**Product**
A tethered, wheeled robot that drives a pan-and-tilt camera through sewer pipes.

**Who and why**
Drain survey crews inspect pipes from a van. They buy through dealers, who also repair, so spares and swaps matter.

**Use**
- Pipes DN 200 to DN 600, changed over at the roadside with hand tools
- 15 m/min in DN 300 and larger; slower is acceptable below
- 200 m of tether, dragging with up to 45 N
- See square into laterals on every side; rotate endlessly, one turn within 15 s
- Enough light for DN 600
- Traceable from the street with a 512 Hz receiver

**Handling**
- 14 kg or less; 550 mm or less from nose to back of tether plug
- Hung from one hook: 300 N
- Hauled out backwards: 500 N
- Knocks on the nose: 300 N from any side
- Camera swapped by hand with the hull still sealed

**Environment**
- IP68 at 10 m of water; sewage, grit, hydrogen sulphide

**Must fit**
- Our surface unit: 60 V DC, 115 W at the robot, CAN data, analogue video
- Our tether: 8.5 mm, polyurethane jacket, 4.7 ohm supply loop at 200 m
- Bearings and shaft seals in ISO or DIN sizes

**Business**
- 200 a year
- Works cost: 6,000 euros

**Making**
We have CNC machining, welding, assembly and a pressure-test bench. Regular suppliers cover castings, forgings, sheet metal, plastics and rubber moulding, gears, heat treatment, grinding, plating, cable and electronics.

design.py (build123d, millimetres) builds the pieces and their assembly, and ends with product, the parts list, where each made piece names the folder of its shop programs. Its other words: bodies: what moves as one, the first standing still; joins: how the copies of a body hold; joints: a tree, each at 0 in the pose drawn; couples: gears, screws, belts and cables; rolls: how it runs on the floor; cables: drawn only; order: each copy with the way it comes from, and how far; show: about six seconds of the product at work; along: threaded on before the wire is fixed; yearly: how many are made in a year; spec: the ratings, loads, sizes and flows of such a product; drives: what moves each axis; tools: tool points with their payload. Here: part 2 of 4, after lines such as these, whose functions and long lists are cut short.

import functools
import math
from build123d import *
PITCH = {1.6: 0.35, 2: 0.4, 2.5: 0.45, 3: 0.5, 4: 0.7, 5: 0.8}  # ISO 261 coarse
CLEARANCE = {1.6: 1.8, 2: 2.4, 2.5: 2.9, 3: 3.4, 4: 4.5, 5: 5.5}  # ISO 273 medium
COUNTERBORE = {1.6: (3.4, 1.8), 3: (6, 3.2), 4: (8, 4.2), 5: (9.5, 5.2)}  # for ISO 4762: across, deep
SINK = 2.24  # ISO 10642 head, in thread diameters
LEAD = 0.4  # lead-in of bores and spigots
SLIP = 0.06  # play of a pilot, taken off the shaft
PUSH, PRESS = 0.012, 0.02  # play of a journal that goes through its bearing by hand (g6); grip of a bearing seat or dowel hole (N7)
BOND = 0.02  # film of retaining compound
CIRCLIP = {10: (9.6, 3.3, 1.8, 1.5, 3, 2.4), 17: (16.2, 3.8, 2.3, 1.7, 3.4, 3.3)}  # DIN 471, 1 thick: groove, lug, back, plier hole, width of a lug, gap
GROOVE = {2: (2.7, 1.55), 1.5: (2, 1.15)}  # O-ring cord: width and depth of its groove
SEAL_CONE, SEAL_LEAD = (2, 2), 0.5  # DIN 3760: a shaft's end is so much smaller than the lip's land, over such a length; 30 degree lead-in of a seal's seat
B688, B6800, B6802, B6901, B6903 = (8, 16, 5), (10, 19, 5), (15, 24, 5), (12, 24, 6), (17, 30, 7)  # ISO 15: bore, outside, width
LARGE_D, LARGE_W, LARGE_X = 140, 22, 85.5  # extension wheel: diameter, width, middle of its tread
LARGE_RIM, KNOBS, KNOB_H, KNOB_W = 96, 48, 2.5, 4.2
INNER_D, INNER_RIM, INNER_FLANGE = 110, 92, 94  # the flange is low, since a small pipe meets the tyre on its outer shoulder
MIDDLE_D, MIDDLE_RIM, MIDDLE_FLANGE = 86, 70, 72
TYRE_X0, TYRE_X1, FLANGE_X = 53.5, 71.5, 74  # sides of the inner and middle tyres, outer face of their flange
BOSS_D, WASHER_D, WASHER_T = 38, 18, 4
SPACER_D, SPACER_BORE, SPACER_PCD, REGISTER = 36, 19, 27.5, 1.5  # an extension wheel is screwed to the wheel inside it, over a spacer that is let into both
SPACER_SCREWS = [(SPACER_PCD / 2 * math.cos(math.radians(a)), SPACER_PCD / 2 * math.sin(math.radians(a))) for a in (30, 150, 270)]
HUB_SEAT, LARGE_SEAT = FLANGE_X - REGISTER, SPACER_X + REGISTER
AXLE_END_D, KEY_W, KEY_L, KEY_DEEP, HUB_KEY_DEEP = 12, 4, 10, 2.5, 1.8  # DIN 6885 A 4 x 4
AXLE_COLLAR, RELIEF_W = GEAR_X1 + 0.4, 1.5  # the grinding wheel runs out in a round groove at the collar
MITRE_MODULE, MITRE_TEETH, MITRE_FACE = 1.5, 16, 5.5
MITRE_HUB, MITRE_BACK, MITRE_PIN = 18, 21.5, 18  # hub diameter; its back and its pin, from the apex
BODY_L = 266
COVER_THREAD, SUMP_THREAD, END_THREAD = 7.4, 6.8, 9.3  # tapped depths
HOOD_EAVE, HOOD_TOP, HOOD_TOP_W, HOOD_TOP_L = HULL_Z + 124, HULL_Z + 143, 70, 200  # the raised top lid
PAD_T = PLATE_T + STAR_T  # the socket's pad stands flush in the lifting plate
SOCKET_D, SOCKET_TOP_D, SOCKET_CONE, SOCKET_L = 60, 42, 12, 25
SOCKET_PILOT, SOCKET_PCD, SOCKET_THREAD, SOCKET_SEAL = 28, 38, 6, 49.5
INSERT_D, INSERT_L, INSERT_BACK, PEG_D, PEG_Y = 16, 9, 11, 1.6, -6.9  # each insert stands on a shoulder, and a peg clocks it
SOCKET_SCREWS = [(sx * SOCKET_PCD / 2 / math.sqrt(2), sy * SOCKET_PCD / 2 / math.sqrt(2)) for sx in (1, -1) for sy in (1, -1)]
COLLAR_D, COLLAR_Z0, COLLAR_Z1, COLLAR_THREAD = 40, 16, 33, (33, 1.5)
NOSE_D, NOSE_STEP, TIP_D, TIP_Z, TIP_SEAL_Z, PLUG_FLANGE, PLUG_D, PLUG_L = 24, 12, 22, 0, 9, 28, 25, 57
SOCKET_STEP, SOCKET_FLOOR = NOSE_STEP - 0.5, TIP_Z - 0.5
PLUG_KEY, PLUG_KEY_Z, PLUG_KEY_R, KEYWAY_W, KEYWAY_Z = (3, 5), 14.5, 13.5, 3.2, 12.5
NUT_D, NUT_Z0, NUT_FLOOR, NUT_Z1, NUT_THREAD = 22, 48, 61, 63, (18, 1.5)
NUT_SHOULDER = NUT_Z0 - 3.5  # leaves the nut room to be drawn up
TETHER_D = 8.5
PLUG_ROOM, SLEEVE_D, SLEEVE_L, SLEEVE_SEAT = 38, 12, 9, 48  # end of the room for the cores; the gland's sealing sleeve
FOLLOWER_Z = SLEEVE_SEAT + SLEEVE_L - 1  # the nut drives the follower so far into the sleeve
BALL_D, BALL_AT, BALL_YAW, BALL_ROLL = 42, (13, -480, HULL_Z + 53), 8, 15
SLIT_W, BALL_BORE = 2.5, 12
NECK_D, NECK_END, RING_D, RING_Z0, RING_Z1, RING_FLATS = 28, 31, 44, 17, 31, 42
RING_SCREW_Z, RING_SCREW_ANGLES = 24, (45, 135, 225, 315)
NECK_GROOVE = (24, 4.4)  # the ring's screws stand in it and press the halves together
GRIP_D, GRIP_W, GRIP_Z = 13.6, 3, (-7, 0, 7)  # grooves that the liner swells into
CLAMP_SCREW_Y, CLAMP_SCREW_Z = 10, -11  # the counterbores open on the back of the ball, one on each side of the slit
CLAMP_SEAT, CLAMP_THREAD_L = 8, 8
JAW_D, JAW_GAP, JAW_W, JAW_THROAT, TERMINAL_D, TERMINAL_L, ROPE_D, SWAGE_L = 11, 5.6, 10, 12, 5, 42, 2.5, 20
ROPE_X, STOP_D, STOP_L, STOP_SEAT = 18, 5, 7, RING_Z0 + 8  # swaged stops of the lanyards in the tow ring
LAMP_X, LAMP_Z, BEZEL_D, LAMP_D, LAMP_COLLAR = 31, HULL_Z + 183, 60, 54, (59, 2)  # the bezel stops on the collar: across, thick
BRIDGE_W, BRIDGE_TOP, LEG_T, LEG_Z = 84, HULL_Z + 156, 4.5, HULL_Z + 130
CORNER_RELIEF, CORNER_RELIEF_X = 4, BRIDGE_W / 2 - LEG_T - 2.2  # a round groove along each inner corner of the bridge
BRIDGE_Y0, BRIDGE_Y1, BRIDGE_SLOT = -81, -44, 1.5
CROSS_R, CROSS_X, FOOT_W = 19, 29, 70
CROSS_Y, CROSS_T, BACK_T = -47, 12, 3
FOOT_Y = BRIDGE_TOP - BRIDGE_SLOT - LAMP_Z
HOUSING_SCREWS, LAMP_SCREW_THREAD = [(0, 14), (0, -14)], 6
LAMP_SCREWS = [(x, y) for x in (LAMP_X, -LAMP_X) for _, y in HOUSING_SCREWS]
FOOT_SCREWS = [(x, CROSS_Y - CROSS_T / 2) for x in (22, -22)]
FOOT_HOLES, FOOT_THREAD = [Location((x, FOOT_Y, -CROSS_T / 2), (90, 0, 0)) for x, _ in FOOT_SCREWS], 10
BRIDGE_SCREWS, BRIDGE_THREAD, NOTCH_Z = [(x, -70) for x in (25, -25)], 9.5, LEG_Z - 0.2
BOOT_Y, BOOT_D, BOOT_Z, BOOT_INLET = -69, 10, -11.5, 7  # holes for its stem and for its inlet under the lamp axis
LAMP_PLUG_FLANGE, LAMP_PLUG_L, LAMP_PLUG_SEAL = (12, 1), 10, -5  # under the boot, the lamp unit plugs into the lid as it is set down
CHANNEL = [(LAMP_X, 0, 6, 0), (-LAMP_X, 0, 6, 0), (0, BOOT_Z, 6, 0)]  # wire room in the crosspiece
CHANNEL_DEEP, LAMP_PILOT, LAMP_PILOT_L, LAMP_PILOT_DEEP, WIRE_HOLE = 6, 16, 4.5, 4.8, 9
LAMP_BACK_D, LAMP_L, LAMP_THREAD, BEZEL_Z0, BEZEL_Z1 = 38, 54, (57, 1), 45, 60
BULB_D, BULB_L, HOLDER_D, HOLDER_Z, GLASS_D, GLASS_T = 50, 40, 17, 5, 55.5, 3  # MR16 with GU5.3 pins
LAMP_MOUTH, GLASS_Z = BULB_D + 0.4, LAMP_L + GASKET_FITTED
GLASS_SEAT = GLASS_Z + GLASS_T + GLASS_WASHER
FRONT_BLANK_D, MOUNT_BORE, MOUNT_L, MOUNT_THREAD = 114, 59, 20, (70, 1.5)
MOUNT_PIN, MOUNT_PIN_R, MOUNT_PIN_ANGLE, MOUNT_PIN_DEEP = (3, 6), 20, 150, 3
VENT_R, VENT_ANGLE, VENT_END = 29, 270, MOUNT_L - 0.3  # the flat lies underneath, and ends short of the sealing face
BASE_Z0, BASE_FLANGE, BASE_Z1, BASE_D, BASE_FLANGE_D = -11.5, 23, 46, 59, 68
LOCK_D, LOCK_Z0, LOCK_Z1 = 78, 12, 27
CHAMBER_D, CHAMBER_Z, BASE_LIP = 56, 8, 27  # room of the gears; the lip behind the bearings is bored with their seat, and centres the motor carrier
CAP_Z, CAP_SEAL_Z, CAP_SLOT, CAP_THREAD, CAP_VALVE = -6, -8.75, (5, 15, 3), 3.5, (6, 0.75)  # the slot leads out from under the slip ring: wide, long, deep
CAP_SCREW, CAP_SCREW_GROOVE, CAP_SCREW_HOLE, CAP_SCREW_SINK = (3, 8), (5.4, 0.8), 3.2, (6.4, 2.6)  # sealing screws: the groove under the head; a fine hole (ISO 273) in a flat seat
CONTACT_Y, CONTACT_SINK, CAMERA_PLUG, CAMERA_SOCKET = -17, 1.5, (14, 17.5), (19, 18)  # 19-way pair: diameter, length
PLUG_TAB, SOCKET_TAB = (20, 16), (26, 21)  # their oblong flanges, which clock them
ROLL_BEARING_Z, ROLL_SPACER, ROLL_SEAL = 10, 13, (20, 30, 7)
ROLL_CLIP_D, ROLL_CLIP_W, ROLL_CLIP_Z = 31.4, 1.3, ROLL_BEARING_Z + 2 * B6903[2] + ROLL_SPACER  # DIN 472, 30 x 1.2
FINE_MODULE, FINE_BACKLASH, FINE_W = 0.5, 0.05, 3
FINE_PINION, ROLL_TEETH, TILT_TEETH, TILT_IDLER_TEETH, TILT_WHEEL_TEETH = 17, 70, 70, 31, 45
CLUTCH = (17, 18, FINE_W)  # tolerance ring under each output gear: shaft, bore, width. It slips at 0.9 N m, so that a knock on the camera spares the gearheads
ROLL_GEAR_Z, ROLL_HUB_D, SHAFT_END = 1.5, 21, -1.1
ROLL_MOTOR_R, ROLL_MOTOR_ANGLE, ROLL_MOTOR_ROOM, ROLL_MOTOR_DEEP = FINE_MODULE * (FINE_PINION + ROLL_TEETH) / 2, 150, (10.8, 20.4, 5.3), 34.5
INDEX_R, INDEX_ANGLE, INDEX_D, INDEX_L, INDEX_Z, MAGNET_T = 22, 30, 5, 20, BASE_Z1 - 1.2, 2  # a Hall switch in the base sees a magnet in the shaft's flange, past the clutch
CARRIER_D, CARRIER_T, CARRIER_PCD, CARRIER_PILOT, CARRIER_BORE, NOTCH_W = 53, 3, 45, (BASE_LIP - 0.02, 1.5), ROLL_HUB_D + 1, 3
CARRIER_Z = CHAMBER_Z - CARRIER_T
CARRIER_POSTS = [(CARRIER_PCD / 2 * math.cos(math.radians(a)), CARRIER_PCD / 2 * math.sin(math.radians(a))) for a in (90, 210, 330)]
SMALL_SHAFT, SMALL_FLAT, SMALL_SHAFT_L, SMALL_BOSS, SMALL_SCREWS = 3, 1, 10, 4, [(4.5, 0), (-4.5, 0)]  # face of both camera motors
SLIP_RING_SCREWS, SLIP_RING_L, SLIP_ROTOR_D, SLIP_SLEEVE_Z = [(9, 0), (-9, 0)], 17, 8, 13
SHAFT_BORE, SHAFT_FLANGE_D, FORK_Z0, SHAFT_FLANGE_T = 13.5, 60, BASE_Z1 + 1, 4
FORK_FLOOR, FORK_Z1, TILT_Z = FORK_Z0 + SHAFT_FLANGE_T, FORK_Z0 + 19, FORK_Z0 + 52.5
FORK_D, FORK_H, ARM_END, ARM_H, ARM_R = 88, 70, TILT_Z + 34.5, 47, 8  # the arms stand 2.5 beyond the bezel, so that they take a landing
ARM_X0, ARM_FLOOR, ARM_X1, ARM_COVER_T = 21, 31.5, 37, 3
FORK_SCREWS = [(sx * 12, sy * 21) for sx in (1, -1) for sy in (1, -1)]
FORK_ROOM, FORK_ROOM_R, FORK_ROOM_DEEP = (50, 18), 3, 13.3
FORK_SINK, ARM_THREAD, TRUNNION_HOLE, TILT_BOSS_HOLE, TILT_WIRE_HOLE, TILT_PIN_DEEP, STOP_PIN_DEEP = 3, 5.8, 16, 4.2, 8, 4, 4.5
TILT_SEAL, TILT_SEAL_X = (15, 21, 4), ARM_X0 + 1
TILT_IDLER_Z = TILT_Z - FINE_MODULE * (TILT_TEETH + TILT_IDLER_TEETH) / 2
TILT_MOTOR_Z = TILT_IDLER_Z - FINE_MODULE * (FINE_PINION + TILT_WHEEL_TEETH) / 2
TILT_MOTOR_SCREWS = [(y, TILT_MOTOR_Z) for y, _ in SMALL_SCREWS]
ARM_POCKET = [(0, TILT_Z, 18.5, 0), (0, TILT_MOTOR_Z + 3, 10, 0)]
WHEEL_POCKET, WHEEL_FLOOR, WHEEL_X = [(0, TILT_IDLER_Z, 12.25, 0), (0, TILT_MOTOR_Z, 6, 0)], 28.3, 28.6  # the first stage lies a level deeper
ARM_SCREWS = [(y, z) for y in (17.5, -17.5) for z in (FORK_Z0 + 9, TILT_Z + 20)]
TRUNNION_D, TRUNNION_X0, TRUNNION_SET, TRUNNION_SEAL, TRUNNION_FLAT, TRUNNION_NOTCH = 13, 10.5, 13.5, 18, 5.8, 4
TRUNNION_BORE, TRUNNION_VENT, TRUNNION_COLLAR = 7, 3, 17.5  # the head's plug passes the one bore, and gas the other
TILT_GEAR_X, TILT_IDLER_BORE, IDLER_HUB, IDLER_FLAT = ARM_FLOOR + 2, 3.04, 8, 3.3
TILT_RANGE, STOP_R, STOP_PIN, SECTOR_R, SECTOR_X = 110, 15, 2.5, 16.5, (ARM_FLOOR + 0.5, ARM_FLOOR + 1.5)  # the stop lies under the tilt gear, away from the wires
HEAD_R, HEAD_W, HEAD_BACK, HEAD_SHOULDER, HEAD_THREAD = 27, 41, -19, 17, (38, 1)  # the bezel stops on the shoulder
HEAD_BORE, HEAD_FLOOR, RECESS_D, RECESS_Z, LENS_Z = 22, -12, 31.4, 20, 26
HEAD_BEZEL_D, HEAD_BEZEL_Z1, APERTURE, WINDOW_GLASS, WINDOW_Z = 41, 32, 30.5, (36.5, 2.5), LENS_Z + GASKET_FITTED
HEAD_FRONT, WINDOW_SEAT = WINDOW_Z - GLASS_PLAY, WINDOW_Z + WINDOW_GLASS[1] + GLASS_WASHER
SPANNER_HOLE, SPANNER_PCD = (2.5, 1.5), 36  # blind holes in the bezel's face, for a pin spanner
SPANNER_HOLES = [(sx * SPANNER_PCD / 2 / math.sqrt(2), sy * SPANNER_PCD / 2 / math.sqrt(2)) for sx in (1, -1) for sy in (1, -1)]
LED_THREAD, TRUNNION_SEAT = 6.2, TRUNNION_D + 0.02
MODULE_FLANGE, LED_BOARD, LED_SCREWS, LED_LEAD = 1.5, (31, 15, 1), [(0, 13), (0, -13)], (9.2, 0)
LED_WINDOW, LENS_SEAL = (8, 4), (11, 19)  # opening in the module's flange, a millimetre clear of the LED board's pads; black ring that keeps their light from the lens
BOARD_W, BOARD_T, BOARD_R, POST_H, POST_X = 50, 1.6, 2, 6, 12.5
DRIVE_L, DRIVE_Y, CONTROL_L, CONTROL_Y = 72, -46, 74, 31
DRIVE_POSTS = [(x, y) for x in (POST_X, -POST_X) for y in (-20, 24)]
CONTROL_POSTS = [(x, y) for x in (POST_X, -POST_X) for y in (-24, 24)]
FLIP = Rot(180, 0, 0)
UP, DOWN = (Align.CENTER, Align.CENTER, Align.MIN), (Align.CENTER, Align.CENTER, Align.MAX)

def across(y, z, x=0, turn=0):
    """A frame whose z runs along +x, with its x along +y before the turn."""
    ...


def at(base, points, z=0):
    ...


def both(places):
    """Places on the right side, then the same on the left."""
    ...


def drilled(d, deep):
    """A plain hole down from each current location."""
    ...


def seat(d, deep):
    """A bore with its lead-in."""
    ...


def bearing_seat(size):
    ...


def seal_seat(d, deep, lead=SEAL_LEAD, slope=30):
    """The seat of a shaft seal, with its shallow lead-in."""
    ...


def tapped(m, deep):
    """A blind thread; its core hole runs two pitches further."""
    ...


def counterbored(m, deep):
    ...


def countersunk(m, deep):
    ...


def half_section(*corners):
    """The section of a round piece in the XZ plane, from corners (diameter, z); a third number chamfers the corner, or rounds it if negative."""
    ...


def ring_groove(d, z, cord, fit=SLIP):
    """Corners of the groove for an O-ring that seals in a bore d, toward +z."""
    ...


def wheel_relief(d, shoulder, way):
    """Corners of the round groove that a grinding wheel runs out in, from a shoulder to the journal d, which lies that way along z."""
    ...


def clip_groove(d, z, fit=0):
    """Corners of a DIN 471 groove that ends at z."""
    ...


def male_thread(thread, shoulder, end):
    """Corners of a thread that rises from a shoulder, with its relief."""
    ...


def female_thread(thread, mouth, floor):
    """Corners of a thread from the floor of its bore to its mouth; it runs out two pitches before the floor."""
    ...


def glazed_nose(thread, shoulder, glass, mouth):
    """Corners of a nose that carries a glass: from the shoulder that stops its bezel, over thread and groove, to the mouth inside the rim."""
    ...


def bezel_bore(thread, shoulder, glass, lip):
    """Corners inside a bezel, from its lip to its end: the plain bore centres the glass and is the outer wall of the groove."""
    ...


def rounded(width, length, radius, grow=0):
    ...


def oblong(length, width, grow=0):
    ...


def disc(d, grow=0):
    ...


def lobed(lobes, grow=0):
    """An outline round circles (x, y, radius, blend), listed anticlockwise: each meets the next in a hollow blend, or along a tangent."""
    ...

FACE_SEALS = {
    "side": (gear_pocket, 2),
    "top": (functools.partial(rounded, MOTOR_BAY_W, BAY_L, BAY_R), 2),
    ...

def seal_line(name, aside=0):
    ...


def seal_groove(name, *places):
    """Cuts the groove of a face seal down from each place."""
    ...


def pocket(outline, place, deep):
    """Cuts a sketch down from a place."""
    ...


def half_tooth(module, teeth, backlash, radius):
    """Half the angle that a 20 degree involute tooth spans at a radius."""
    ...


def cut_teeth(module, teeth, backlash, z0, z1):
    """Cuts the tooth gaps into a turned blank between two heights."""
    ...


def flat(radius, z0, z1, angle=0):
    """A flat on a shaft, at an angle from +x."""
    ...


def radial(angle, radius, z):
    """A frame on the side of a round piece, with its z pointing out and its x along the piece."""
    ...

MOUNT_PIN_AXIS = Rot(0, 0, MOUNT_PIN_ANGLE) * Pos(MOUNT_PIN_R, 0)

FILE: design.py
def make_large_tyre():
    """A round-shouldered carcass with two staggered rows of stepped knobs, which draw from the mould to either side."""
    crown, half = LARGE_D - 2 * KNOB_H, LARGE_W / 2
    steps = ((0, 0), (0.2, 3.6), (1.7, 4.1), (2.1, 7.4), (4.2, 8.2), (6, half - 0.4), (9.5, half - 0.4), (9.5, 0))  # under the tread's top, out from its middle
    with BuildPart() as knob:
        with BuildSketch(Plane.XZ):
            Polygon(*[(LARGE_D / 2 - down, out) for down, out in steps], align=None)
        extrude(amount=KNOB_W / 2, both=True)
        with BuildSketch(Plane.YZ):
            Polygon((KNOB_W / 2, 0), (KNOB_W / 3, half), (-KNOB_W / 3, half), (-KNOB_W / 2, 0), align=None)
        extrude(amount=LARGE_D, mode=Mode.INTERSECT)
    with BuildPart() as tyre:
        revolve(half_section((LARGE_RIM, LARGE_X - half), (crown, LARGE_X - half, -9), (crown, LARGE_X + half, -9), (LARGE_RIM, LARGE_X + half)), Axis.Z)
        with Locations((0, 0, LARGE_X)), PolarLocations(0, KNOBS), Locations(Location(), Rot(0, 0, 180 / KNOBS) * FLIP):
            add(knob.part)
    return tyre.part


def plain_tyre(d, rim):
    with BuildPart() as tyre:
        revolve(half_section((rim, TYRE_X0), (d, TYRE_X0, -3), (d, TYRE_X1, -3.5), (rim, TYRE_X1)), Axis.Z)
    return tyre.part


def make_inner_tyre():
    return plain_tyre(INNER_D, INNER_RIM)


def make_middle_tyre():
    return plain_tyre(MIDDLE_D, MIDDLE_RIM)


def spacer_section():
    return half_section((SPACER_BORE, HUB_SEAT), (SPACER_D - SLIP, HUB_SEAT, LEAD), (SPACER_D - SLIP, LARGE_SEAT, LEAD), (SPACER_BORE, LARGE_SEAT))


def make_wheel_spacer():
    with BuildPart() as spacer:
        revolve(spacer_section(), Axis.Z)
        with Locations(*at(Location(), SPACER_SCREWS, LARGE_SEAT)):
            drilled(CLEARANCE[5], LARGE_SEAT - HUB_SEAT)
    return spacer.part


def washer_section():
    top = HUB_SEAT + WASHER_T
    return half_section((CLEARANCE[5], HUB_SEAT), (WASHER_D, HUB_SEAT), (WASHER_D, top, 1.5), (SINK * 5, top), (CLEARANCE[5], top - (SINK * 5 - CLEARANCE[5]) / 2))


def make_wheel_washer():
    with BuildPart() as washer:
        revolve(washer_section(), Axis.Z)
    return washer.part


# ================================================================ tether plug: z runs back from the rear plate's raised face
def socket_section():
    return half_section((INSERT_BACK, -PAD_T), (SOCKET_PILOT - SLIP, -PAD_T, LEAD), (SOCKET_PILOT - SLIP, 0), (SOCKET_D, 0), (SOCKET_D, 2), (SOCKET_TOP_D, SOCKET_CONE),
                        *male_thread(COLLAR_THREAD, SOCKET_CONE, SOCKET_L), (NOSE_D, SOCKET_L, 0.8), (NOSE_D, SOCKET_STEP), (TIP_D, SOCKET_STEP, 0.6), (TIP_D, SOCKET_FLOOR),
                        (INSERT_D, SOCKET_FLOOR, LEAD), (INSERT_D, SOCKET_FLOOR - INSERT_L), (INSERT_BACK, SOCKET_FLOOR - INSERT_L))


def shell_keyway():
    return Pos(0, PLUG_KEY_R - 2.5, SOCKET_L) * rounded(KEYWAY_W, 7, KEYWAY_W / 2 - 0.05)


def make_socket_shell():
    with BuildPart() as shell:
        revolve(socket_section(), Axis.Z)
        pocket(shell_keyway(), Location(), SOCKET_L - KEYWAY_Z)
        with Locations((0, PEG_Y, SOCKET_FLOOR - INSERT_L)):
            drilled(PEG_D, INSERT_L)
        with Locations(*at(FLIP, SOCKET_SCREWS)):
            tapped(3, SOCKET_THREAD)
    return shell.part


def plug_section():
    return half_section((INSERT_D, TIP_Z, LEAD), (TIP_D - SLIP, TIP_Z, LEAD), *ring_groove(TIP_D, TIP_SEAL_Z, 1.5), (TIP_D - SLIP, NOSE_STEP), (NOSE_D - 2 * SLIP, NOSE_STEP, LEAD),
                        (NOSE_D - 2 * SLIP, SOCKET_L), (30, SOCKET_L), (30, PLUG_FLANGE), (PLUG_D, PLUG_FLANGE), (PLUG_D, PLUG_ROOM), (NUT_D - 1, NUT_SHOULDER),
                        *male_thread(NUT_THREAD, NUT_SHOULDER, PLUG_L), (SLEEVE_D, PLUG_L), (SLEEVE_D, SLEEVE_SEAT), (TETHER_D + 0.5, SLEEVE_SEAT), (TETHER_D + 0.5, PLUG_ROOM),
                        (INSERT_BACK, PLUG_ROOM), (INSERT_BACK, TIP_Z + INSERT_L), (INSERT_D, TIP_Z + INSERT_L))


KEY_HOLE, KEY_HOLE_DEEP = radial(90, NOSE_D / 2, PLUG_KEY_Z), NOSE_D / 2 - PLUG_KEY_R + PLUG_KEY[1]
PEG_HOLE, PEG_HOLE_DEEP = Pos(0, PEG_Y, TIP_Z + INSERT_L) * FLIP, 2.5


def make_plug_shell():
    with BuildPart() as shell:
        revolve(plug_section(), Axis.Z)
        with Locations(KEY_HOLE):
            drilled(PLUG_KEY[0] - PRESS, KEY_HOLE_DEEP)
        with Locations(PEG_HOLE):
            drilled(PEG_D, PEG_HOLE_DEEP)
    return shell.part


def collar_section():
    return half_section((COLLAR_D, COLLAR_Z0, 0.8), (COLLAR_D, COLLAR_Z1, 1), (COLLAR_D - 8, COLLAR_Z1), (PLUG_D + 0.5, COLLAR_Z1 - 2), (PLUG_D + 0.5, PLUG_FLANGE),
                        *female_thread(COLLAR_THREAD, COLLAR_Z0, PLUG_FLANGE))


def make_plug_collar():
    with BuildPart() as collar:
        revolve(collar_section(), Axis.Z)
    return collar.part


def gland_nut_section():
    return half_section((NUT_D, NUT_Z0, 0.5), (NUT_D, NUT_Z1, 1.2), (TETHER_D + 1, NUT_Z1, 0.8), (TETHER_D + 1, NUT_FLOOR), *female_thread(NUT_THREAD, NUT_Z0, NUT_FLOOR))


def make_gland_nut():
    with BuildPart() as nut:
        revolve(gland_nut_section(), Axis.Z)
    return nut.part


def follower_section():
    return half_section((TETHER_D + 0.5, FOLLOWER_Z), (SLEEVE_D - 0.1, FOLLOWER_Z, 0.3), (SLEEVE_D - 0.1, NUT_FLOOR), (TETHER_D + 0.5, NUT_FLOOR))


def make_gland_follower():
    with BuildPart() as follower:
        revolve(follower_section(), Axis.Z)
    return follower.part


# ================================================================ strain relief
def ball_section():
    r = BALL_D / 2
    mouth, neck = -math.sqrt(r**2 - (BALL_BORE / 2 + 2) ** 2), math.sqrt(r**2 - (NECK_D / 2) ** 2)
    with BuildSketch() as section:
        with BuildLine():
            arc = ThreePointArc((BALL_BORE / 2 + 2, mouth), (r, 0), (NECK_D / 2, neck))
            Polyline(arc @ 1, (NECK_D / 2 - SLIP / 2, RING_Z0), (NECK_D / 2 - SLIP / 2, NECK_END - LEAD), (NECK_D / 2 - LEAD, NECK_END),
                     (BALL_BORE / 2, NECK_END), (BALL_BORE / 2, mouth + 1.5), (BALL_BORE / 2 + 1.5, mouth), arc @ 0)
        make_face()
    return Plane.XZ * section.sketch


HALVES = [Rot(0, 0, a) for a in (0, 180)]
CLAMP_SCREW = Pos(0, -CLAMP_SCREW_Y) * radial(0, CLAMP_SEAT, CLAMP_SCREW_Z)
CLAMP_THREAD = Pos(0, CLAMP_SCREW_Y) * radial(180, -SLIT_W / 2, CLAMP_SCREW_Z)


def make_ball_clamp_half():
    """Two alike close round the tether, with one screw from each side."""
    with BuildPart() as half:
        revolve(ball_section(), Axis.Z)
        pocket(disc(RING_D).face().cut(disc(NECK_GROOVE[0]).face()), Pos(0, 0, RING_SCREW_Z + NECK_GROOVE[1] / 2), NECK_GROOVE[1])
        with Locations(*[(0, 0, z + GRIP_W) for z in GRIP_Z]):
            drilled(GRIP_D, GRIP_W)
        split(bisect_by=Plane.YZ.offset(SLIT_W / 2))
        with Locations(CLAMP_SCREW):
            Cylinder(COUNTERBORE[5][0] / 2, BALL_D / 2, align=UP, mode=Mode.SUBTRACT)
            drilled(CLEARANCE[5], CLAMP_SEAT)
        with Locations(CLAMP_THREAD):
            tapped(5, CLAMP_THREAD_L)
    return half.part


def tow_ring_section():
    return half_section((NECK_D, RING_Z0, LEAD), (RING_D, RING_Z0, 1), (RING_D, RING_Z1, 1), (NECK_D, RING_Z1, LEAD))


def make_tow_ring():
    with BuildPart() as ring:
        revolve(tow_ring_section(), Axis.Z)
        with Locations(*[radial(a, RING_FLATS / 2, RING_SCREW_Z) for a in RING_SCREW_ANGLES]):
            Box(RING_D, RING_D, 2, align=UP, mode=Mode.SUBTRACT)
            drilled(4, RING_FLATS / 2 - 10)
        with Locations(*[Pos(x, 0, RING_Z0) * FLIP for x in (ROPE_X, -ROPE_X)]):
            drilled(STOP_D + 0.2, STOP_SEAT - RING_Z0)
            drilled(ROPE_D + 0.3, RING_Z1 - RING_Z0)
    return ring.part


# ================================================================ twin lamp
def bridge_outline():
    return Pos(0, (BRIDGE_Y0 + BRIDGE_Y1) / 2) * rounded(BRIDGE_W, BRIDGE_Y1 - BRIDGE_Y0, 1)


def make_lamp_bridge():
    with BuildPart() as bridge:
        extrude(Pos(0, 0, LEG_Z) * bridge_outline(), BRIDGE_TOP - LEG_Z)
        with Locations((0, 0, HOOD_TOP)):
            Box(BRIDGE_W - 2 * LEG_T, BODY_L, HOOD_TOP - LEG_Z, align=DOWN, mode=Mode.SUBTRACT)
        with Locations(*[Location((x, 0, HOOD_TOP), (90, 0, 0)) for x in (CORNER_RELIEF_X, -CORNER_RELIEF_X)]):
            Cylinder(CORNER_RELIEF / 2, BODY_L, mode=Mode.SUBTRACT)
        with Locations((0, CROSS_Y - (CROSS_T + BACK_T) / 2, BRIDGE_TOP)):
            Box(BRIDGE_W, CROSS_T + BACK_T + 0.2, BRIDGE_SLOT, align=DOWN, mode=Mode.SUBTRACT)
        with Locations(*at(Location(), BRIDGE_SCREWS, BRIDGE_TOP)):
            counterbored(5, BRIDGE_TOP - HOOD_TOP)
        with Locations(*[Pos(x, y, HOOD_TOP) * FLIP for x, y in FOOT_SCREWS]):
            counterbored(4, BRIDGE_TOP - HOOD_TOP)
        with Locations((0, BOOT_Y, BRIDGE_TOP)):
            seat(BOOT_D, BRIDGE_TOP - HOOD_TOP)
        with Locations(Pos(0, BOOT_Y, HOOD_TOP) * FLIP):
            drilled(LAMP_PLUG_FLANGE[0] + 0.2, LAMP_PLUG_FLANGE[1])
    return bridge.part


def crosspiece_outline():
    with BuildSketch() as outline:
        SlotCenterToCenter(2 * CROSS_X, 2 * CROSS_R)
        Rectangle(FOOT_W, -FOOT_Y, align=(Align.CENTER, Align.MAX))
        fillet([v for v in outline.vertices() if FOOT_Y < v.Y < 0], 4.2)
    return outline.sketch


def make_lamp_crosspiece():
    back = Pos(0, 0, -CROSS_T) * Rot(0, 180, 0)
    with BuildPart() as piece:
        extrude(crosspiece_outline(), -CROSS_T)
        pocket(lobed(CHANNEL), back, CHANNEL_DEEP)
        seal_groove("lamp", back)
        with Locations((LAMP_X, 0), (-LAMP_X, 0)):
            seat(LAMP_PILOT, LAMP_PILOT_DEEP)
            drilled(WIRE_HOLE, CROSS_T)
        with Locations(*LAMP_SCREWS):
            drilled(CLEARANCE[3], CROSS_T)
        with Locations(*FOOT_HOLES):
            tapped(4, FOOT_THREAD)
    return piece.part


def make_lamp_back():
    """z runs back from the crosspiece."""
    with BuildPart() as back:
        extrude(crosspiece_outline(), BACK_T)
        with Locations(*at(Location(), LAMP_SCREWS, BACK_T)):
            countersunk(3, BACK_T)
        with Locations((0, BOOT_Z, BACK_T)):
            drilled(BOOT_INLET, BACK_T)
    return back.part


def lamp_housing_section():
    collar, back, rim = LAMP_COLLAR[0], BEZEL_Z0 - LAMP_COLLAR[1], LAMP_L - 2
    return half_section((WIRE_HOLE, -LAMP_PILOT_L), (LAMP_PILOT - SLIP, -LAMP_PILOT_L, LEAD), *ring_groove(LAMP_PILOT, -LAMP_PILOT_L / 2, 1.5), (LAMP_PILOT - SLIP, 0),
                        (LAMP_BACK_D, 0, 0.5), (LAMP_BACK_D, 10), (LAMP_D, 36), (LAMP_D, back), (collar, back), (collar, BEZEL_Z0), *glazed_nose(LAMP_THREAD, BEZEL_Z0, GLASS_Z, LAMP_MOUTH),
                        (LAMP_MOUTH, rim), (BULB_D - 2, rim), (BULB_D - 2, 36), (32, 12), (HOLDER_D + 0.2, 12), (HOLDER_D + 0.2, HOLDER_Z), (WIRE_HOLE, HOLDER_Z))


def make_lamp_housing():
    with BuildPart() as housing:
        revolve(lamp_housing_section(), Axis.Z)
        with Locations(*at(FLIP, HOUSING_SCREWS)):
            tapped(3, LAMP_SCREW_THREAD)
    return housing.part


def lamp_bezel_section():
    return half_section((BEZEL_D, BEZEL_Z0, LEAD), (BEZEL_D, BEZEL_Z1, 1.2), (BULB_D - 3, BEZEL_Z1, 1), (BULB_D - 3, GLASS_SEAT), *bezel_bore(LAMP_THREAD, BEZEL_Z0, GLASS_Z, GLASS_SEAT))


def make_lamp_bezel():
    with BuildPart() as bezel:
        revolve(lamp_bezel_section(), Axis.Z)
    return bezel.part


# ================================================================ camera
def camera_base_section():
    pilot, bearing = MOUNT_BORE - SLIP, B6903[1]
    return half_section((CHAMBER_D, BASE_Z0, LEAD), (pilot, BASE_Z0, LEAD), (pilot, MOUNT_L),
                        (BASE_FLANGE_D, MOUNT_L), (BASE_FLANGE_D, BASE_FLANGE), (BASE_D, BASE_FLANGE), (BASE_D, BASE_Z1, 0.5), (bearing + 0.6, BASE_Z1), (bearing, BASE_Z1 - 0.8),
                        (bearing, ROLL_CLIP_Z + ROLL_CLIP_W), (ROLL_CLIP_D, ROLL_CLIP_Z + ROLL_CLIP_W), (ROLL_CLIP_D, ROLL_CLIP_Z), (bearing, ROLL_CLIP_Z),  # DIN 472 groove
                        (bearing, ROLL_BEARING_Z), (BASE_LIP, ROLL_BEARING_Z), (BASE_LIP, CHAMBER_Z), (CHAMBER_D, CHAMBER_Z))


ROLL_AXIS, INDEX = Rot(0, 0, ROLL_MOTOR_ANGLE) * Pos(ROLL_MOTOR_R, 0), Rot(0, 0, INDEX_ANGLE) * Pos(INDEX_R, 0)


def make_camera_base():
    """The rotation motor lies in a pocket beside the bearings, and drives backward."""
    floor = Pos(0, 0, CHAMBER_Z) * FLIP
    with BuildPart() as base:
        revolve(camera_base_section(), Axis.Z)
        pocket(rounded(*ROLL_MOTOR_ROOM), ROLL_AXIS * floor, ROLL_MOTOR_DEEP)
        with Locations(INDEX * floor):
            drilled(INDEX_D + 0.1, INDEX_Z - CHAMBER_Z)
        with Locations(*[Pos(x, y) * floor for x, y in CARRIER_POSTS]):
            tapped(3, SUMP_THREAD)
        flat(VENT_R, BASE_Z0, VENT_END, VENT_ANGLE)
    return base.part


def camera_cap_section():
    return half_section((0, BASE_Z0), (CHAMBER_D - SLIP, BASE_Z0), *ring_groove(CHAMBER_D, CAP_SEAL_Z, 1.5), (CHAMBER_D - SLIP, CAP_Z, LEAD), (0, CAP_Z))


def cap_slot():
    wide, long, _ = CAP_SLOT
    return Pos(0, (long - wide / 2) / 2, CAP_Z) * rounded(wide, long + wide / 2, wide / 2 - 0.1)


PLUG_SEAT, CAP_VALVE_SEAT = Pos(0, CONTACT_Y, CAP_Z), Rot(0, 0, INDEX_ANGLE) * Pos(18, 0, BASE_Z0) * FLIP
MOUNT_HOLE, MOUNT_HOLE_D = MOUNT_PIN_AXIS * Pos(0, 0, BASE_Z0) * FLIP, MOUNT_PIN[0] + 0.1


def make_camera_cap():
    """It closes the camera, and carries its plug, its fill valve and the slip ring."""
    thick = CAP_Z - BASE_Z0
    with BuildPart() as cap:
        revolve(camera_cap_section(), Axis.Z)
        pocket(oblong(*PLUG_TAB, 0.1), PLUG_SEAT, CONTACT_SINK)
        pocket(cap_slot(), Location(), CAP_SLOT[2])
        with Locations(PLUG_SEAT):
            drilled(CAMERA_PLUG[0], thick)
        with Locations(CAP_VALVE_SEAT):
            drilled(CAP_VALVE[0], thick)
        with Locations(*at(Location(), SLIP_RING_SCREWS, CAP_Z)):
            tapped(2, CAP_THREAD)
        with Locations(*[Pos(x, y, BASE_Z0) * FLIP for x, y in CARRIER_POSTS]):
            drilled(CAP_SCREW_HOLE, thick)
            drilled(*CAP_SCREW_SINK)
        with Locations(MOUNT_HOLE):
            seat(MOUNT_HOLE_D, MOUNT_PIN_DEEP)
    return cap.part


def bearing_spacer_section():
    inside, outside = B6903[1] - 4, B6903[1] - 0.1
    return half_section((inside, 0), (outside, 0, 0.3), (outside, ROLL_SPACER, 0.3), (inside, ROLL_SPACER))


def make_bearing_spacer():
    with BuildPart() as spacer:
        revolve(bearing_spacer_section(), Axis.Z)
    return spacer.part


def locking_ring_section():
    return half_section((LOCK_D, LOCK_Z0, 0.8), (LOCK_D, LOCK_Z1, 1.5), (BASE_D + 1, LOCK_Z1, LEAD), (BASE_D + 1, BASE_FLANGE), *female_thread(MOUNT_THREAD, LOCK_Z0, BASE_FLANGE))


def make_locking_ring():
    with BuildPart() as ring:
        revolve(locking_ring_section(), Axis.Z)
    return ring.part


ROLL_LAND = [(ROLL_SEAL[0] - SEAL_CONE[0] + 0.6, ROLL_CLIP_Z), (ROLL_SEAL[0], ROLL_CLIP_Z + SEAL_CONE[1]), (ROLL_SEAL[0], FORK_Z0 - RELIEF_W / 2)]


def camera_shaft_section():
    d = B6903[0]
    return half_section((SHAFT_BORE, SHAFT_END, LEAD), (d - PUSH, SHAFT_END, 0.3), *clip_groove(d, ROLL_GEAR_Z, -PUSH), (d - PUSH, ROLL_CLIP_Z),
                        *ROLL_LAND[:2], *wheel_relief(ROLL_SEAL[0], FORK_Z0, -1)[::-1], (SHAFT_FLANGE_D - SLIP, FORK_Z0), (SHAFT_FLANGE_D - SLIP, FORK_FLOOR, LEAD), (SHAFT_BORE, FORK_FLOOR, 1))


MAGNET_SEAT = INDEX * Pos(0, 0, FORK_Z0) * FLIP

def make_camera_shaft():
    with BuildPart() as shaft:
        revolve(camera_shaft_section(), Axis.Z)
        with Locations(*at(Location(), FORK_SCREWS, FORK_FLOOR)):
            drilled(3, SHAFT_FLANGE_T)
        with Locations(MAGNET_SEAT):
            drilled(INDEX_D + 0.1, MAGNET_T)
    return shaft.part


def rotation_gear_section():
    tip, bore, ring = FINE_MODULE * (ROLL_TEETH + 2), B6903[0] + 0.05, ROLL_GEAR_Z + CLUTCH[2] + 0.2
    return half_section((CLUTCH[1], ROLL_GEAR_Z, 0.3), (tip, ROLL_GEAR_Z), (tip, ROLL_GEAR_Z + FINE_W), (ROLL_HUB_D, ROLL_GEAR_Z + FINE_W), (ROLL_HUB_D, ROLL_BEARING_Z),
                        (bore, ROLL_BEARING_Z, 0.3), (bore, ring), (CLUTCH[1], ring))


def make_rotation_gear():
    with BuildPart() as gear:
        revolve(rotation_gear_section(), Axis.Z)
        cut_teeth(FINE_MODULE, ROLL_TEETH, FINE_BACKLASH, ROLL_GEAR_Z, ROLL_GEAR_Z + FINE_W)
    return gear.part


def d_bore(d, flat_at):
    with BuildSketch() as bore:
        Circle(d / 2 + BOND)
        split(bisect_by=Plane.YZ.offset(flat_at + BOND), keep=Keep.BOTTOM)
    return bore.sketch


def gear_blank(teeth):
    tip = FINE_MODULE * (teeth + 2)
    return half_section((0, 0), (tip, 0), (tip, FINE_W), (0, FINE_W))


def keyed_gear(teeth, d, flat_at):
    with BuildPart() as gear:
        revolve(gear_blank(teeth), Axis.Z)
        cut_teeth(FINE_MODULE, teeth, FINE_BACKLASH, 0, FINE_W)
        pocket(d_bore(d, flat_at), Pos(0, 0, FINE_W), FINE_W)
    return gear.part


def make_camera_pinion():
    return keyed_gear(FINE_PINION, SMALL_SHAFT, SMALL_FLAT)


def make_idler_wheel():
    return keyed_gear(TILT_WHEEL_TEETH, IDLER_HUB, IDLER_FLAT)


IDLER_END, IDLER_SHOULDER = WHEEL_FLOOR + 0.1 - TILT_GEAR_X, WHEEL_X + FINE_W - TILT_GEAR_X
IDLER_UNDERCUT = (IDLER_HUB - 0.5, IDLER_SHOULDER - 0.8)  # lets the wheel seat on the shoulder: diameter, where it begins


def tilt_idler_section():
    tip, boss, (neck, start) = FINE_MODULE * (TILT_IDLER_TEETH + 2), FINE_W + 0.25, IDLER_UNDERCUT
    return half_section((TILT_IDLER_BORE, IDLER_END), (IDLER_HUB, IDLER_END, 0.2), (IDLER_HUB, start), (neck, start), (neck, IDLER_SHOULDER), (IDLER_HUB + 2, IDLER_SHOULDER),
                        (IDLER_HUB + 2, 0), (tip, 0), (tip, FINE_W), (IDLER_HUB, FINE_W), (IDLER_HUB, boss), (TILT_IDLER_BORE, boss))


def make_tilt_idler():
    """Its hub carries the idler wheel."""
    with BuildPart() as idler:
        revolve(tilt_idler_section(), Axis.Z)
        cut_teeth(FINE_MODULE, TILT_IDLER_TEETH, FINE_BACKLASH, 0, FINE_W)
        flat(IDLER_FLAT, IDLER_END, IDLER_SHOULDER)
    return idler.part


def tilt_gear_section():
    tip = FINE_MODULE * (TILT_TEETH + 2)
    return half_section((CLUTCH[1], 0, 0.3), (tip, 0), (tip, FINE_W), (CLUTCH[1], FINE_W))


def make_tilt_gear():
    with BuildPart() as gear:
        revolve(tilt_gear_section(), Axis.Z)
        cut_teeth(FINE_MODULE, TILT_TEETH, FINE_BACKLASH, 0, FINE_W)
    return gear.part


def carrier_section():
    pilot, high = CARRIER_PILOT
    return half_section((CARRIER_BORE, CARRIER_Z), (CARRIER_D, CARRIER_Z), (CARRIER_D, CHAMBER_Z), (pilot, CHAMBER_Z), (pilot, CHAMBER_Z + high, 0.3), (CARRIER_BORE, CHAMBER_Z + high))


CARRIER_MOTOR = ROLL_AXIS * Pos(0, 0, CARRIER_Z) * Rot(0, 0, 90) * FLIP
CARRIER_NOTCHES = [ROLL_AXIS * Pos(0, 8.5), INDEX]  # for the leads of motor and Hall switch; they run out to the rim


def make_motor_carrier():
    with BuildPart() as carrier:
        revolve(carrier_section(), Axis.Z)
        with Locations(CARRIER_MOTOR):
            drilled(SMALL_BOSS + 0.02, CARRIER_T)
        with Locations(*at(CARRIER_MOTOR, SMALL_SCREWS)):
            counterbored(1.6, CARRIER_T)
        with Locations(*at(Location(), CARRIER_POSTS, CHAMBER_Z)):
            drilled(CLEARANCE[3], CARRIER_T)
        for notch in CARRIER_NOTCHES:
            pocket(Pos(5, 0) * oblong(10 + NOTCH_W, NOTCH_W), notch * Pos(0, 0, CHAMBER_Z), CARRIER_T)
    return carrier.part


def fork_outline():
    with BuildSketch() as outline:
        Circle(FORK_D / 2)
        Rectangle(2 * ARM_X1, FORK_H, mode=Mode.INTERSECT)
    return outline.sketch


def arm_outline():
    with BuildSketch() as outline:
        with Locations((0, FORK_Z0)):
            Rectangle(ARM_H, ARM_END - FORK_Z0, align=(Align.CENTER, Align.MIN))
        fillet(outline.vertices().group_by(Axis.Y)[-1], ARM_R)
    return outline.sketch


def make_camera_fork():
    """The gears lie in the arm on +x, the wires in the other."""
    back, floor = Pos(0, 0, FORK_Z0) * FLIP, Pos(0, 0, FORK_FLOOR) * FLIP
    faces, floors = both([across(0, 0, ARM_X1)]), both([across(0, 0, ARM_FLOOR)])
    with BuildPart() as fork:
        extrude(Pos(0, 0, FORK_Z0) * fork_outline(), FORK_Z1 - FORK_Z0)
        for face in faces:
            extrude(face * arm_outline(), ARM_X0 - ARM_X1)
        with Locations(back):
            seat(SHAFT_FLANGE_D, SHAFT_FLANGE_T)
        pocket(rounded(*FORK_ROOM, FORK_ROOM_R), floor, FORK_ROOM_DEEP)
        seal_groove("fork", floor)
        with Locations(*at(Location(), FORK_SCREWS, FORK_Z1)):
            drilled(CLEARANCE[3], FORK_Z1 - FORK_FLOOR)
            drilled(COUNTERBORE[3][0], FORK_SINK)
        for face in faces:
            pocket(lobed(ARM_POCKET), face, ARM_X1 - ARM_FLOOR)
        seal_groove("arm", *faces)
        with Locations(*[p for face in faces for p in at(face, ARM_SCREWS)]):
            tapped(2.5, ARM_THREAD)
        with Locations(*[f * Pos(0, TILT_Z) for f in floors]):
            bearing_seat(B6802)
            drilled(TRUNNION_HOLE, ARM_FLOOR - ARM_X0)  # the lip keeps grit from the seal
        with Locations(*[f * Pos(0, TILT_Z, -B6802[2]) for f in floors]):
            seal_seat(TILT_SEAL[1], ARM_FLOOR - B6802[2] - TILT_SEAL_X)
        pocket(lobed(WHEEL_POCKET), floors[0], ARM_FLOOR - WHEEL_FLOOR)
        wall, deeper = ARM_FLOOR - FORK_ROOM[0] / 2, across(0, 0, WHEEL_FLOOR)
        with Locations(deeper * Pos(0, TILT_MOTOR_Z)):
            drilled(TILT_BOSS_HOLE, wall)
        with Locations(*at(deeper, TILT_MOTOR_SCREWS)):
            counterbored(1.6, wall)
        with Locations(deeper * Pos(0, TILT_IDLER_Z)):
            drilled(3 - PRESS, TILT_PIN_DEEP)
        with Locations(floors[1] * Pos(0, TILT_MOTOR_Z)):
            seat(TILT_WIRE_HOLE, wall)
        with Locations(floors[0] * Pos(0, TILT_Z + STOP_R)):
            drilled(STOP_PIN - PRESS, STOP_PIN_DEEP)
    return fork.part


def make_arm_cover():
    with BuildPart() as cover:
        extrude(arm_outline(), ARM_COVER_T)
        with Locations(*at(Location(), ARM_SCREWS, ARM_COVER_T)):
            countersunk(2.5, ARM_COVER_T)
    return cover.part


TRUNNION_LAND = [(TRUNNION_D, HEAD_W / 2), (B6802[0] - PUSH, HEAD_W / 2 + SEAL_CONE[1]), (B6802[0] - PUSH, ARM_FLOOR - RELIEF_W / 2)]


def trunnion_stem():
    """The seat in the head, a cone that opens the seal's lip, and the ground land of seal and bearing."""
    return [(TRUNNION_D, TRUNNION_X0, 0.5), *ring_groove(TRUNNION_D, TRUNNION_SEAL, 1.5, 0), *TRUNNION_LAND[:2], *wheel_relief(B6802[0] - PUSH, ARM_FLOOR, -1)[::-1], (TRUNNION_COLLAR, ARM_FLOOR)]


def trunnion_flat():
    flat(TRUNNION_FLAT, TRUNNION_SET - TRUNNION_NOTCH / 2, TRUNNION_SET + TRUNNION_NOTCH / 2, 180)


def gear_trunnion_section():
    (x0, x1), end = SECTOR_X, TILT_GEAR_X + FINE_W
    return half_section((TRUNNION_VENT, TRUNNION_X0), *trunnion_stem(), (TRUNNION_COLLAR, x0), (2 * SECTOR_R, x0), (2 * SECTOR_R, x1), (CLUTCH[1] + 2, x1), (CLUTCH[1] + 2, TILT_GEAR_X),
                        (CLUTCH[0], TILT_GEAR_X), (CLUTCH[0], end, 0.3), (TRUNNION_VENT, end))


def sector_cut():
    """What is milled from the trunnion's flange: the stop pin runs in it, two degrees past each end of the tilt range."""
    free = TILT_RANGE + 2 + math.degrees(math.asin(STOP_PIN / 2 / STOP_R))
    with BuildSketch() as cut:
        with BuildLine():
            inner, outer = [CenterArc((0, 0), r, 180 - free, 2 * free) for r in (STOP_R - 4, SECTOR_R + 4)]
            Line(inner @ 0, outer @ 0)
            Line(inner @ 1, outer @ 1)
        make_face()
        fillet(cut.vertices(), 2)
    return cut.sketch


def make_gear_trunnion():
    with BuildPart() as trunnion:
        revolve(gear_trunnion_section(), Axis.Z)
        pocket(sector_cut(), Pos(0, 0, SECTOR_X[1]), SECTOR_X[1] - ARM_FLOOR)
        trunnion_flat()
    return trunnion.part


def cable_trunnion_section():
    return half_section((TRUNNION_BORE, TRUNNION_X0, 0.5), *trunnion_stem(), (TRUNNION_COLLAR, ARM_FLOOR + 1.2, 0.3), (TRUNNION_BORE, ARM_FLOOR + 1.2, 2))


def make_cable_trunnion():
    with BuildPart() as trunnion:
        revolve(cable_trunnion_section(), Axis.Z)
        trunnion_flat()
    return trunnion.part


def head_section():
    with BuildSketch() as section:
        with BuildLine():
            arc = ThreePointArc((math.sqrt(HEAD_R**2 - HEAD_BACK**2), HEAD_BACK), (HEAD_R, 0), (math.sqrt(HEAD_R**2 - HEAD_SHOULDER**2), HEAD_SHOULDER))
            nose = [(d / 2, z) for d, z in glazed_nose(HEAD_THREAD, HEAD_SHOULDER, WINDOW_Z, RECESS_D)]
            Polyline(arc @ 1, *nose, (RECESS_D / 2, RECESS_Z), (HEAD_BORE / 2, RECESS_Z), (HEAD_BORE / 2, HEAD_FLOOR), (0, HEAD_FLOOR), (0, HEAD_BACK), arc @ 0)
        make_face()
    return Plane.XZ * section.sketch


def make_camera_head():
    """A ball about the tilt axis, x, with two flats; it looks along z."""
    with BuildPart() as head:
        revolve(head_section(), Axis.Z)
        Box(HEAD_W, 2 * FORK_D, 2 * FORK_D, mode=Mode.INTERSECT)
        with Locations(*[radial(a, HEAD_W / 2, 0) for a in (0, 180)]):
            seat(TRUNNION_SEAT, HEAD_W / 2)
        with Locations((TRUNNION_SET, 0, RECESS_Z), (-TRUNNION_SET, 0, RECESS_Z)):
            drilled(3, RECESS_Z)
        with Locations(*at(Location(), LED_SCREWS, RECESS_Z)):
            tapped(2, LED_THREAD)
    return head.part


def head_bezel_section():
    return half_section((HEAD_BEZEL_D, HEAD_SHOULDER), (HEAD_BEZEL_D, HEAD_BEZEL_Z1, 0.6), (APERTURE, HEAD_BEZEL_Z1, 0.5), (APERTURE, WINDOW_SEAT),
                        *bezel_bore(HEAD_THREAD, HEAD_SHOULDER, WINDOW_Z, WINDOW_SEAT))


def make_head_bezel():
    with BuildPart() as bezel:
        revolve(head_bezel_section(), Axis.Z)
        with Locations(*at(Location(), SPANNER_HOLES, HEAD_BEZEL_Z1)):
            drilled(*SPANNER_HOLE)
    return bezel.part


# ================================================================ boards
def bare_board(length, posts):
    with BuildPart() as board:
        extrude(rounded(BOARD_W, length, BOARD_R), BOARD_T)
        with Locations(*at(Location(), posts, BOARD_T)):
            drilled(3.2, BOARD_T)
    return board.part


def make_drive_board():
    return bare_board(DRIVE_L, DRIVE_POSTS)


def make_control_board():
    return bare_board(CONTROL_L, CONTROL_POSTS)


def make_led_board():
    outside, inside, thick = LED_BOARD
    with BuildPart() as board:
        Cylinder(outside / 2, thick, align=UP)
        with Locations((0, 0, thick)):
            drilled(inside, thick)
        with Locations(*at(Location(), LED_SCREWS, thick)):
            drilled(2.2, thick)
    return board.part


# ================================================================ bought parts
SOCKET_HEAD = {1.6: (3, 1.5), 3: (5.5, 2.5), 4: (7, 3), 5: (8.5, 4)}  # ISO 4762: head, key
BUTTON_HEAD = {3: (5.7, 1.65, 2), 4: (7.6, 2.2, 2.5), 5: (9.5, 2.75, 3)}  # ISO 7380: head, height, key
SUNK_KEY = {2.5: 1.5, 3: 2, 5: 3}  # ISO 10642


def make_screw(standard, m, length):
    """The origin lies in the face that bears on the work; on top, for countersunk and set screws."""
    shank = [(0, -length), (m, -length, 0.12 * m)]
    if standard == "ISO4762":
        (d, key), top = SOCKET_HEAD[m], m
        head = [(m, 0), (d, 0), (d, top, 0.1 * m)]
    elif standard == "ISO7380":
        d, top, key = BUTTON_HEAD[m]
        head = [(m, 0), (d, 0), (d, 0.15 * top), (0.88 * d, 0.45 * top), (0.7 * d, 0.76 * top), (0.45 * d, top)]
    elif standard == "ISO7045":
        top, key = 0.8 * m, 0.6 * m
        head = [(m, 0), (2 * m, 0), (2 * m, 0.45 * top), (1.2 * m, top)]
    elif standard == "ISO10642":
        top, key = 0, SUNK_KEY[m]
        head = [(m, -(SINK - 1) * m / 2), (SINK * m, 0)]
    else:
        top, key = 0, m / 2
        head = [(m, 0)]
    with BuildPart() as screw:
        revolve(half_section(*shank, *head, (0, top)), Axis.Z)
        with BuildSketch(Plane.XY.offset(top)):
            RegularPolygon(key / 2, 6, major_radius=False)
        extrude(amount=-0.42 * m, mode=Mode.SUBTRACT)
    return screw.part


def make_sealing_screw():
    """A pan head with a groove underneath for its O-ring; the rim round that bears on the work."""
    groove, deep = CAP_SCREW_GROOVE
    with BuildPart() as screw:
        add(make_screw("ISO7045", *CAP_SCREW))
        pocket(disc(groove).face().cut(disc(CAP_SCREW[0]).face()), Pos(0, 0, deep), deep)
    return screw.part


def make_dowel(d, length):
    with BuildPart() as dowel:
        Cylinder(d / 2, length, align=UP)
        chamfer(dowel.edges().filter_by(GeomType.CIRCLE), 0.1 * d)
    return dowel.part


def make_ring(inside, outside, width, edge=0):
    """Bearing rings, bushes, gaskets and glasses: standing on z = 0."""
    with BuildPart() as ring:
        Cylinder(outside / 2, width, align=UP)
        if inside:
            Cylinder(inside / 2, width, align=UP, mode=Mode.SUBTRACT)
        if edge:
            chamfer(ring.edges().filter_by(GeomType.CIRCLE), edge)
    return ring.part


def make_bearing_rings(size):
    bore, outside, width = size
    between = bore + 0.32 * (outside - bore)
    return make_ring(bore, between, width, 0.2), make_ring(between + 0.1, outside, width, 0.3)


def make_shaft_seal(size):
    """DIN 3760 AS: the side that faces the sewage lies on z = 0. Its rubber coat is 0.2 larger than its bore."""
    d, outside, w = size[0], size[1] + 0.2, size[2]
    s, t = min((size[1] - d) / 9, 1), w / 7
    with BuildPart() as seal:
        revolve(half_section((outside, 0, 0.4 * s), (outside, w, 0.4 * s), (outside - 3 * s, w), (outside - 3 * s, 2 * t), (d + 4.2 * s, 2 * t), (d + 4.2 * s, w - 0.4), (d + 3.2 * s, w - 0.4),
                             (d, 0.72 * w), (d + 2.8 * s, 2 * t), (d + 2.8 * s, 1.3 * t), (d, 0.7), (d, 0.4), (d + 3 * s, 0)), Axis.Z)
    return seal.part


def make_face_seal(name):
    """An O-ring as it lies in its groove, under z = 0."""
    cord = FACE_SEALS[name][1]
    path = Pos(0, 0, -GROOVE[cord][1] / 2) * seal_line(name).face().outer_wire()
    with BuildPart() as ring:
        with BuildSketch(Plane(path @ 0, z_dir=path % 0)):
            Circle(cord / 2)
        sweep(path=path)
    return ring.part


def make_o_ring(bore, cord):
    with BuildPart() as ring:
        Torus((bore + cord) / 2, cord / 2)
    return ring.part


def make_bore_circlip():
    """DIN 472, 30 x 1.2, sprung into its groove."""
    with BuildPart() as clip:
        with BuildSketch():
            Circle(ROLL_CLIP_D / 2)
            Circle(ROLL_CLIP_D / 2 - 2.7, mode=Mode.SUBTRACT)
            Rectangle(5.5, ROLL_CLIP_D, align=(Align.CENTER, Align.MAX), mode=Mode.SUBTRACT)
        extrude(amount=1.2)
    return clip.part


def make_shaft_circlip(d):
    groove, lug, back, hole, wide, gap = CIRCLIP[d]
    inner, across = groove / 2, gap / 2 + wide / 2
    down = math.sqrt((inner + lug - hole) ** 2 - across**2)
    with BuildPart() as ring:
        with BuildSketch() as outline:
            with Locations((0, 0.2 * back)):
                Circle(inner + 0.8 * back)
            with Locations((-across, -0.6 * inner), (across, -0.6 * inner)):
                Rectangle(wide, inner + lug, align=(Align.CENTER, Align.MAX))
            Circle(inner + lug, mode=Mode.INTERSECT)
            Circle(inner, mode=Mode.SUBTRACT)
            Rectangle(gap, inner + 2 * lug, align=(Align.CENTER, Align.MAX), mode=Mode.SUBTRACT)
            fillet(outline.vertices(), 0.15 * back)
            with Locations((-across, -down), (across, -down)):
                Circle(hole / 2, mode=Mode.SUBTRACT)
        extrude(amount=1)
    return ring.part


def make_key():
    with BuildPart() as key:
        with BuildSketch():
            SlotOverall(KEY_L, KEY_W)
        extrude(amount=KEY_W)
        chamfer(key.faces().filter_by(Axis.Z).edges(), 0.2)
    return key.part


def make_standoff(height, stud=6):
    """M3, male and female, 5.5 across flats."""
    flats, undercut = 5.5, 1.5 * PITCH[3]
    with BuildPart() as post:
        Cylinder(0.59 * flats, height, align=UP)
        chamfer(post.edges().filter_by(GeomType.CIRCLE), 0.08 * flats)
        with BuildSketch():
            RegularPolygon(flats / 2, 6, major_radius=False, rotation=30)
        extrude(amount=height, mode=Mode.INTERSECT)
        with Locations((0, 0, height)):
            drilled(3, min(height - 1.5, 6))
        Cylinder(1.5 - 0.65 * PITCH[3], undercut, align=DOWN)
        with Locations((0, 0, -undercut)):
            Cylinder(1.5, stud - undercut, align=DOWN)
        chamfer(post.edges().group_by(Axis.Z)[0], 0.6 * PITCH[3])
    return post.part


def make_mitre_gear(bore, hole, deep):
    """The apex lies at the origin and the hub toward -z; a tooth and the cross hole lie on +x."""
    m, pitch, slant = MITRE_MODULE, MITRE_MODULE * MITRE_TEETH / 2, math.sqrt(0.5)
    cone, virtual = pitch / slant, MITRE_TEETH / slant
    toe = 1 - MITRE_FACE / cone

    def flank(height, aside=0, size=1):  # a point on the back cone, so high over the pitch circle
        return Vector(pitch + height * slant, aside, -pitch + height * slant) * size

    def gap(size):
        wall = []
        for height in (-1.25 * m, -0.6 * m, 0, 0.55 * m, 1.2 * m):
            angle = math.pi / virtual - half_tooth(m, virtual, 0.12, cone + height)
            wall.append(((cone + height) * math.cos(angle) - cone, (cone + height) * math.sin(angle)))
        return Wire.make_polygon([flank(h, a, size) for h, a in wall] + [flank(h, -a, size) for h, a in reversed(wall)])

    rim = [flank(-2 * m), flank(m), flank(m, 0, toe), flank(-1.4 * m, 0, toe)]
    with BuildPart() as gear:
        revolve(half_section((bore, -MITRE_BACK), (MITRE_HUB, -MITRE_BACK, 0.4), (MITRE_HUB, rim[0].Z), *[(2 * p.X, p.Z) for p in rim], (bore, rim[-1].Z)), Axis.Z)
        with PolarLocations(0, MITRE_TEETH, 180 / MITRE_TEETH):
            add(Solid.make_loft([gap(toe - 0.1), gap(1.1)], ruled=True), mode=Mode.SUBTRACT)
        with Locations(radial(0, MITRE_HUB / 2, -MITRE_PIN)):
            drilled(hole, deep)
    return gear.part


def make_gear_motor(head, can, boss, shaft, screws, thread):
    """A round gear motor with its face on z = 0: head, can and boss are (diameter, length), thread (diameter, depth)."""
    with BuildPart() as motor:
        Cylinder(head[0] / 2, head[1], align=DOWN)
        chamfer(motor.edges().filter_by(GeomType.CIRCLE), 0.4)
        with Locations((0, 0, -head[1])):
            Cylinder(can[0] / 2, can[1], align=DOWN)
        with Locations((0, 0, -head[1] - can[1])):
            Box(0.6 * can[0], 0.2 * can[0], 3, align=DOWN)  # six-way plug of motor and encoder
        Cylinder(boss[0] / 2, boss[1], align=UP)
        Cylinder(shaft / 2 + 0.03, 2 * thread[1], mode=Mode.SUBTRACT)
        with Locations(*screws):
            drilled(*thread)
    return motor.part


def make_motor_shaft(d, length, inside, flat_from):
    with BuildPart() as shaft:
        with Locations((0, 0, -inside)):
            Cylinder(d / 2, length + inside, align=UP)
        flat(d / 2 - 0.5, flat_from, length)
    return shaft.part


def make_micro_motor(gearbox, can):
    """N20, with its face on z = 0."""
    with BuildPart() as motor:
        Box(12, 10, gearbox, align=DOWN)
        with BuildSketch(Plane.XY.offset(-gearbox)):
            Circle(6)
            Rectangle(12, 10, mode=Mode.INTERSECT)
        extrude(amount=-can)  # with its encoder
        Cylinder(SMALL_BOSS / 2, 0.8, align=UP)
        Cylinder(SMALL_SHAFT / 2 + 0.03, 8, mode=Mode.SUBTRACT)
        with Locations(*SMALL_SCREWS):
            drilled(1.6, 2)
    return motor.part


def make_slip_ring_stator():
    with BuildPart() as stator:
        Cylinder(11.5, 2, align=UP)
        Cylinder(6.25, SLIP_RING_L, align=UP)
        with Locations((0, 0, SLIP_RING_L)):
            drilled(SLIP_ROTOR_D + 0.1, 8)
        with Locations(*at(Location(), SLIP_RING_SCREWS, 2)):
            drilled(CLEARANCE[2], 2)
    return stator.part


def make_slip_ring_sleeve():
    """A soft coupling, which turns the rotor and lets it keep its own axis; the gas passes its slit."""
    with BuildPart() as sleeve:
        with BuildSketch():
            Circle(SHAFT_BORE / 2 + 0.25)
            Circle(SLIP_ROTOR_D / 2 - 0.1, mode=Mode.SUBTRACT)
            Rectangle(2.5, SHAFT_BORE, align=(Align.CENTER, Align.MIN), mode=Mode.SUBTRACT)
        extrude(amount=8)
    return sleeve.part


def make_camera_module():
    with BuildPart() as module:
        Cylinder(LED_BOARD[0] / 2, MODULE_FLANGE, align=UP)
        Cylinder(LED_BOARD[1] / 2 - 0.5, LENS_Z - RECESS_Z, align=UP)  # M12 lens in its focus drive
        Box(14, 14, 12, align=DOWN)
        with Locations((0, 2.5, -12)):
            Box(9.5, 3.5, 4, align=DOWN)  # socket of the head's six-way lead
        with Locations((0, -3.5, -12)):
            Box(4.5, 3.5, 4, align=DOWN)  # socket of the LED board's lead
        with Locations(*at(Location(), LED_SCREWS, MODULE_FLANGE)):
            drilled(CLEARANCE[2], MODULE_FLANGE)
        pocket(rounded(*LED_WINDOW, 1), Pos(*LED_LEAD, MODULE_FLANGE) * Rot(0, 0, 90), MODULE_FLANGE)
        with Locations((0, 0, LENS_Z - RECESS_Z)):
            Cone(2.5, LENS_SEAL[0] / 2, 1.5, align=DOWN, mode=Mode.SUBTRACT)
    return module.part


def contact_ring(count, radius):
    return [(radius * math.cos(2 * math.pi * k / count), radius * math.sin(2 * math.pi * k / count)) for k in range(count)]


CONTACTS, CAMERA_CONTACTS = contact_ring(8, 4), [(0, 0), *contact_ring(6, 2.2), *contact_ring(12, 4.4)]


def make_socket_insert():
    """The crawler has the pins, deep in its shell."""
    with BuildPart() as insert:
        Cylinder(INSERT_D / 2 - BOND, INSERT_L, align=DOWN)
        with Locations(*CONTACTS):
            Cylinder(0.5, 6, align=UP)
        with Locations((0, PEG_Y, -INSERT_L)):
            Cylinder(PEG_D / 2 - 0.05, 2, align=DOWN)
    return insert.part


def make_plug_insert():
    """The tether, which is live, has the sockets."""
    with BuildPart() as insert:
        Cylinder(INSERT_D / 2 - BOND, INSERT_L, align=UP)
        with Locations(*CONTACTS):
            Cylinder(0.53, 6.5, align=UP, mode=Mode.SUBTRACT)
        with Locations((0, PEG_Y, INSERT_L)):
            Cylinder(PEG_D / 2 - 0.05, 2, align=UP)
    return insert.part
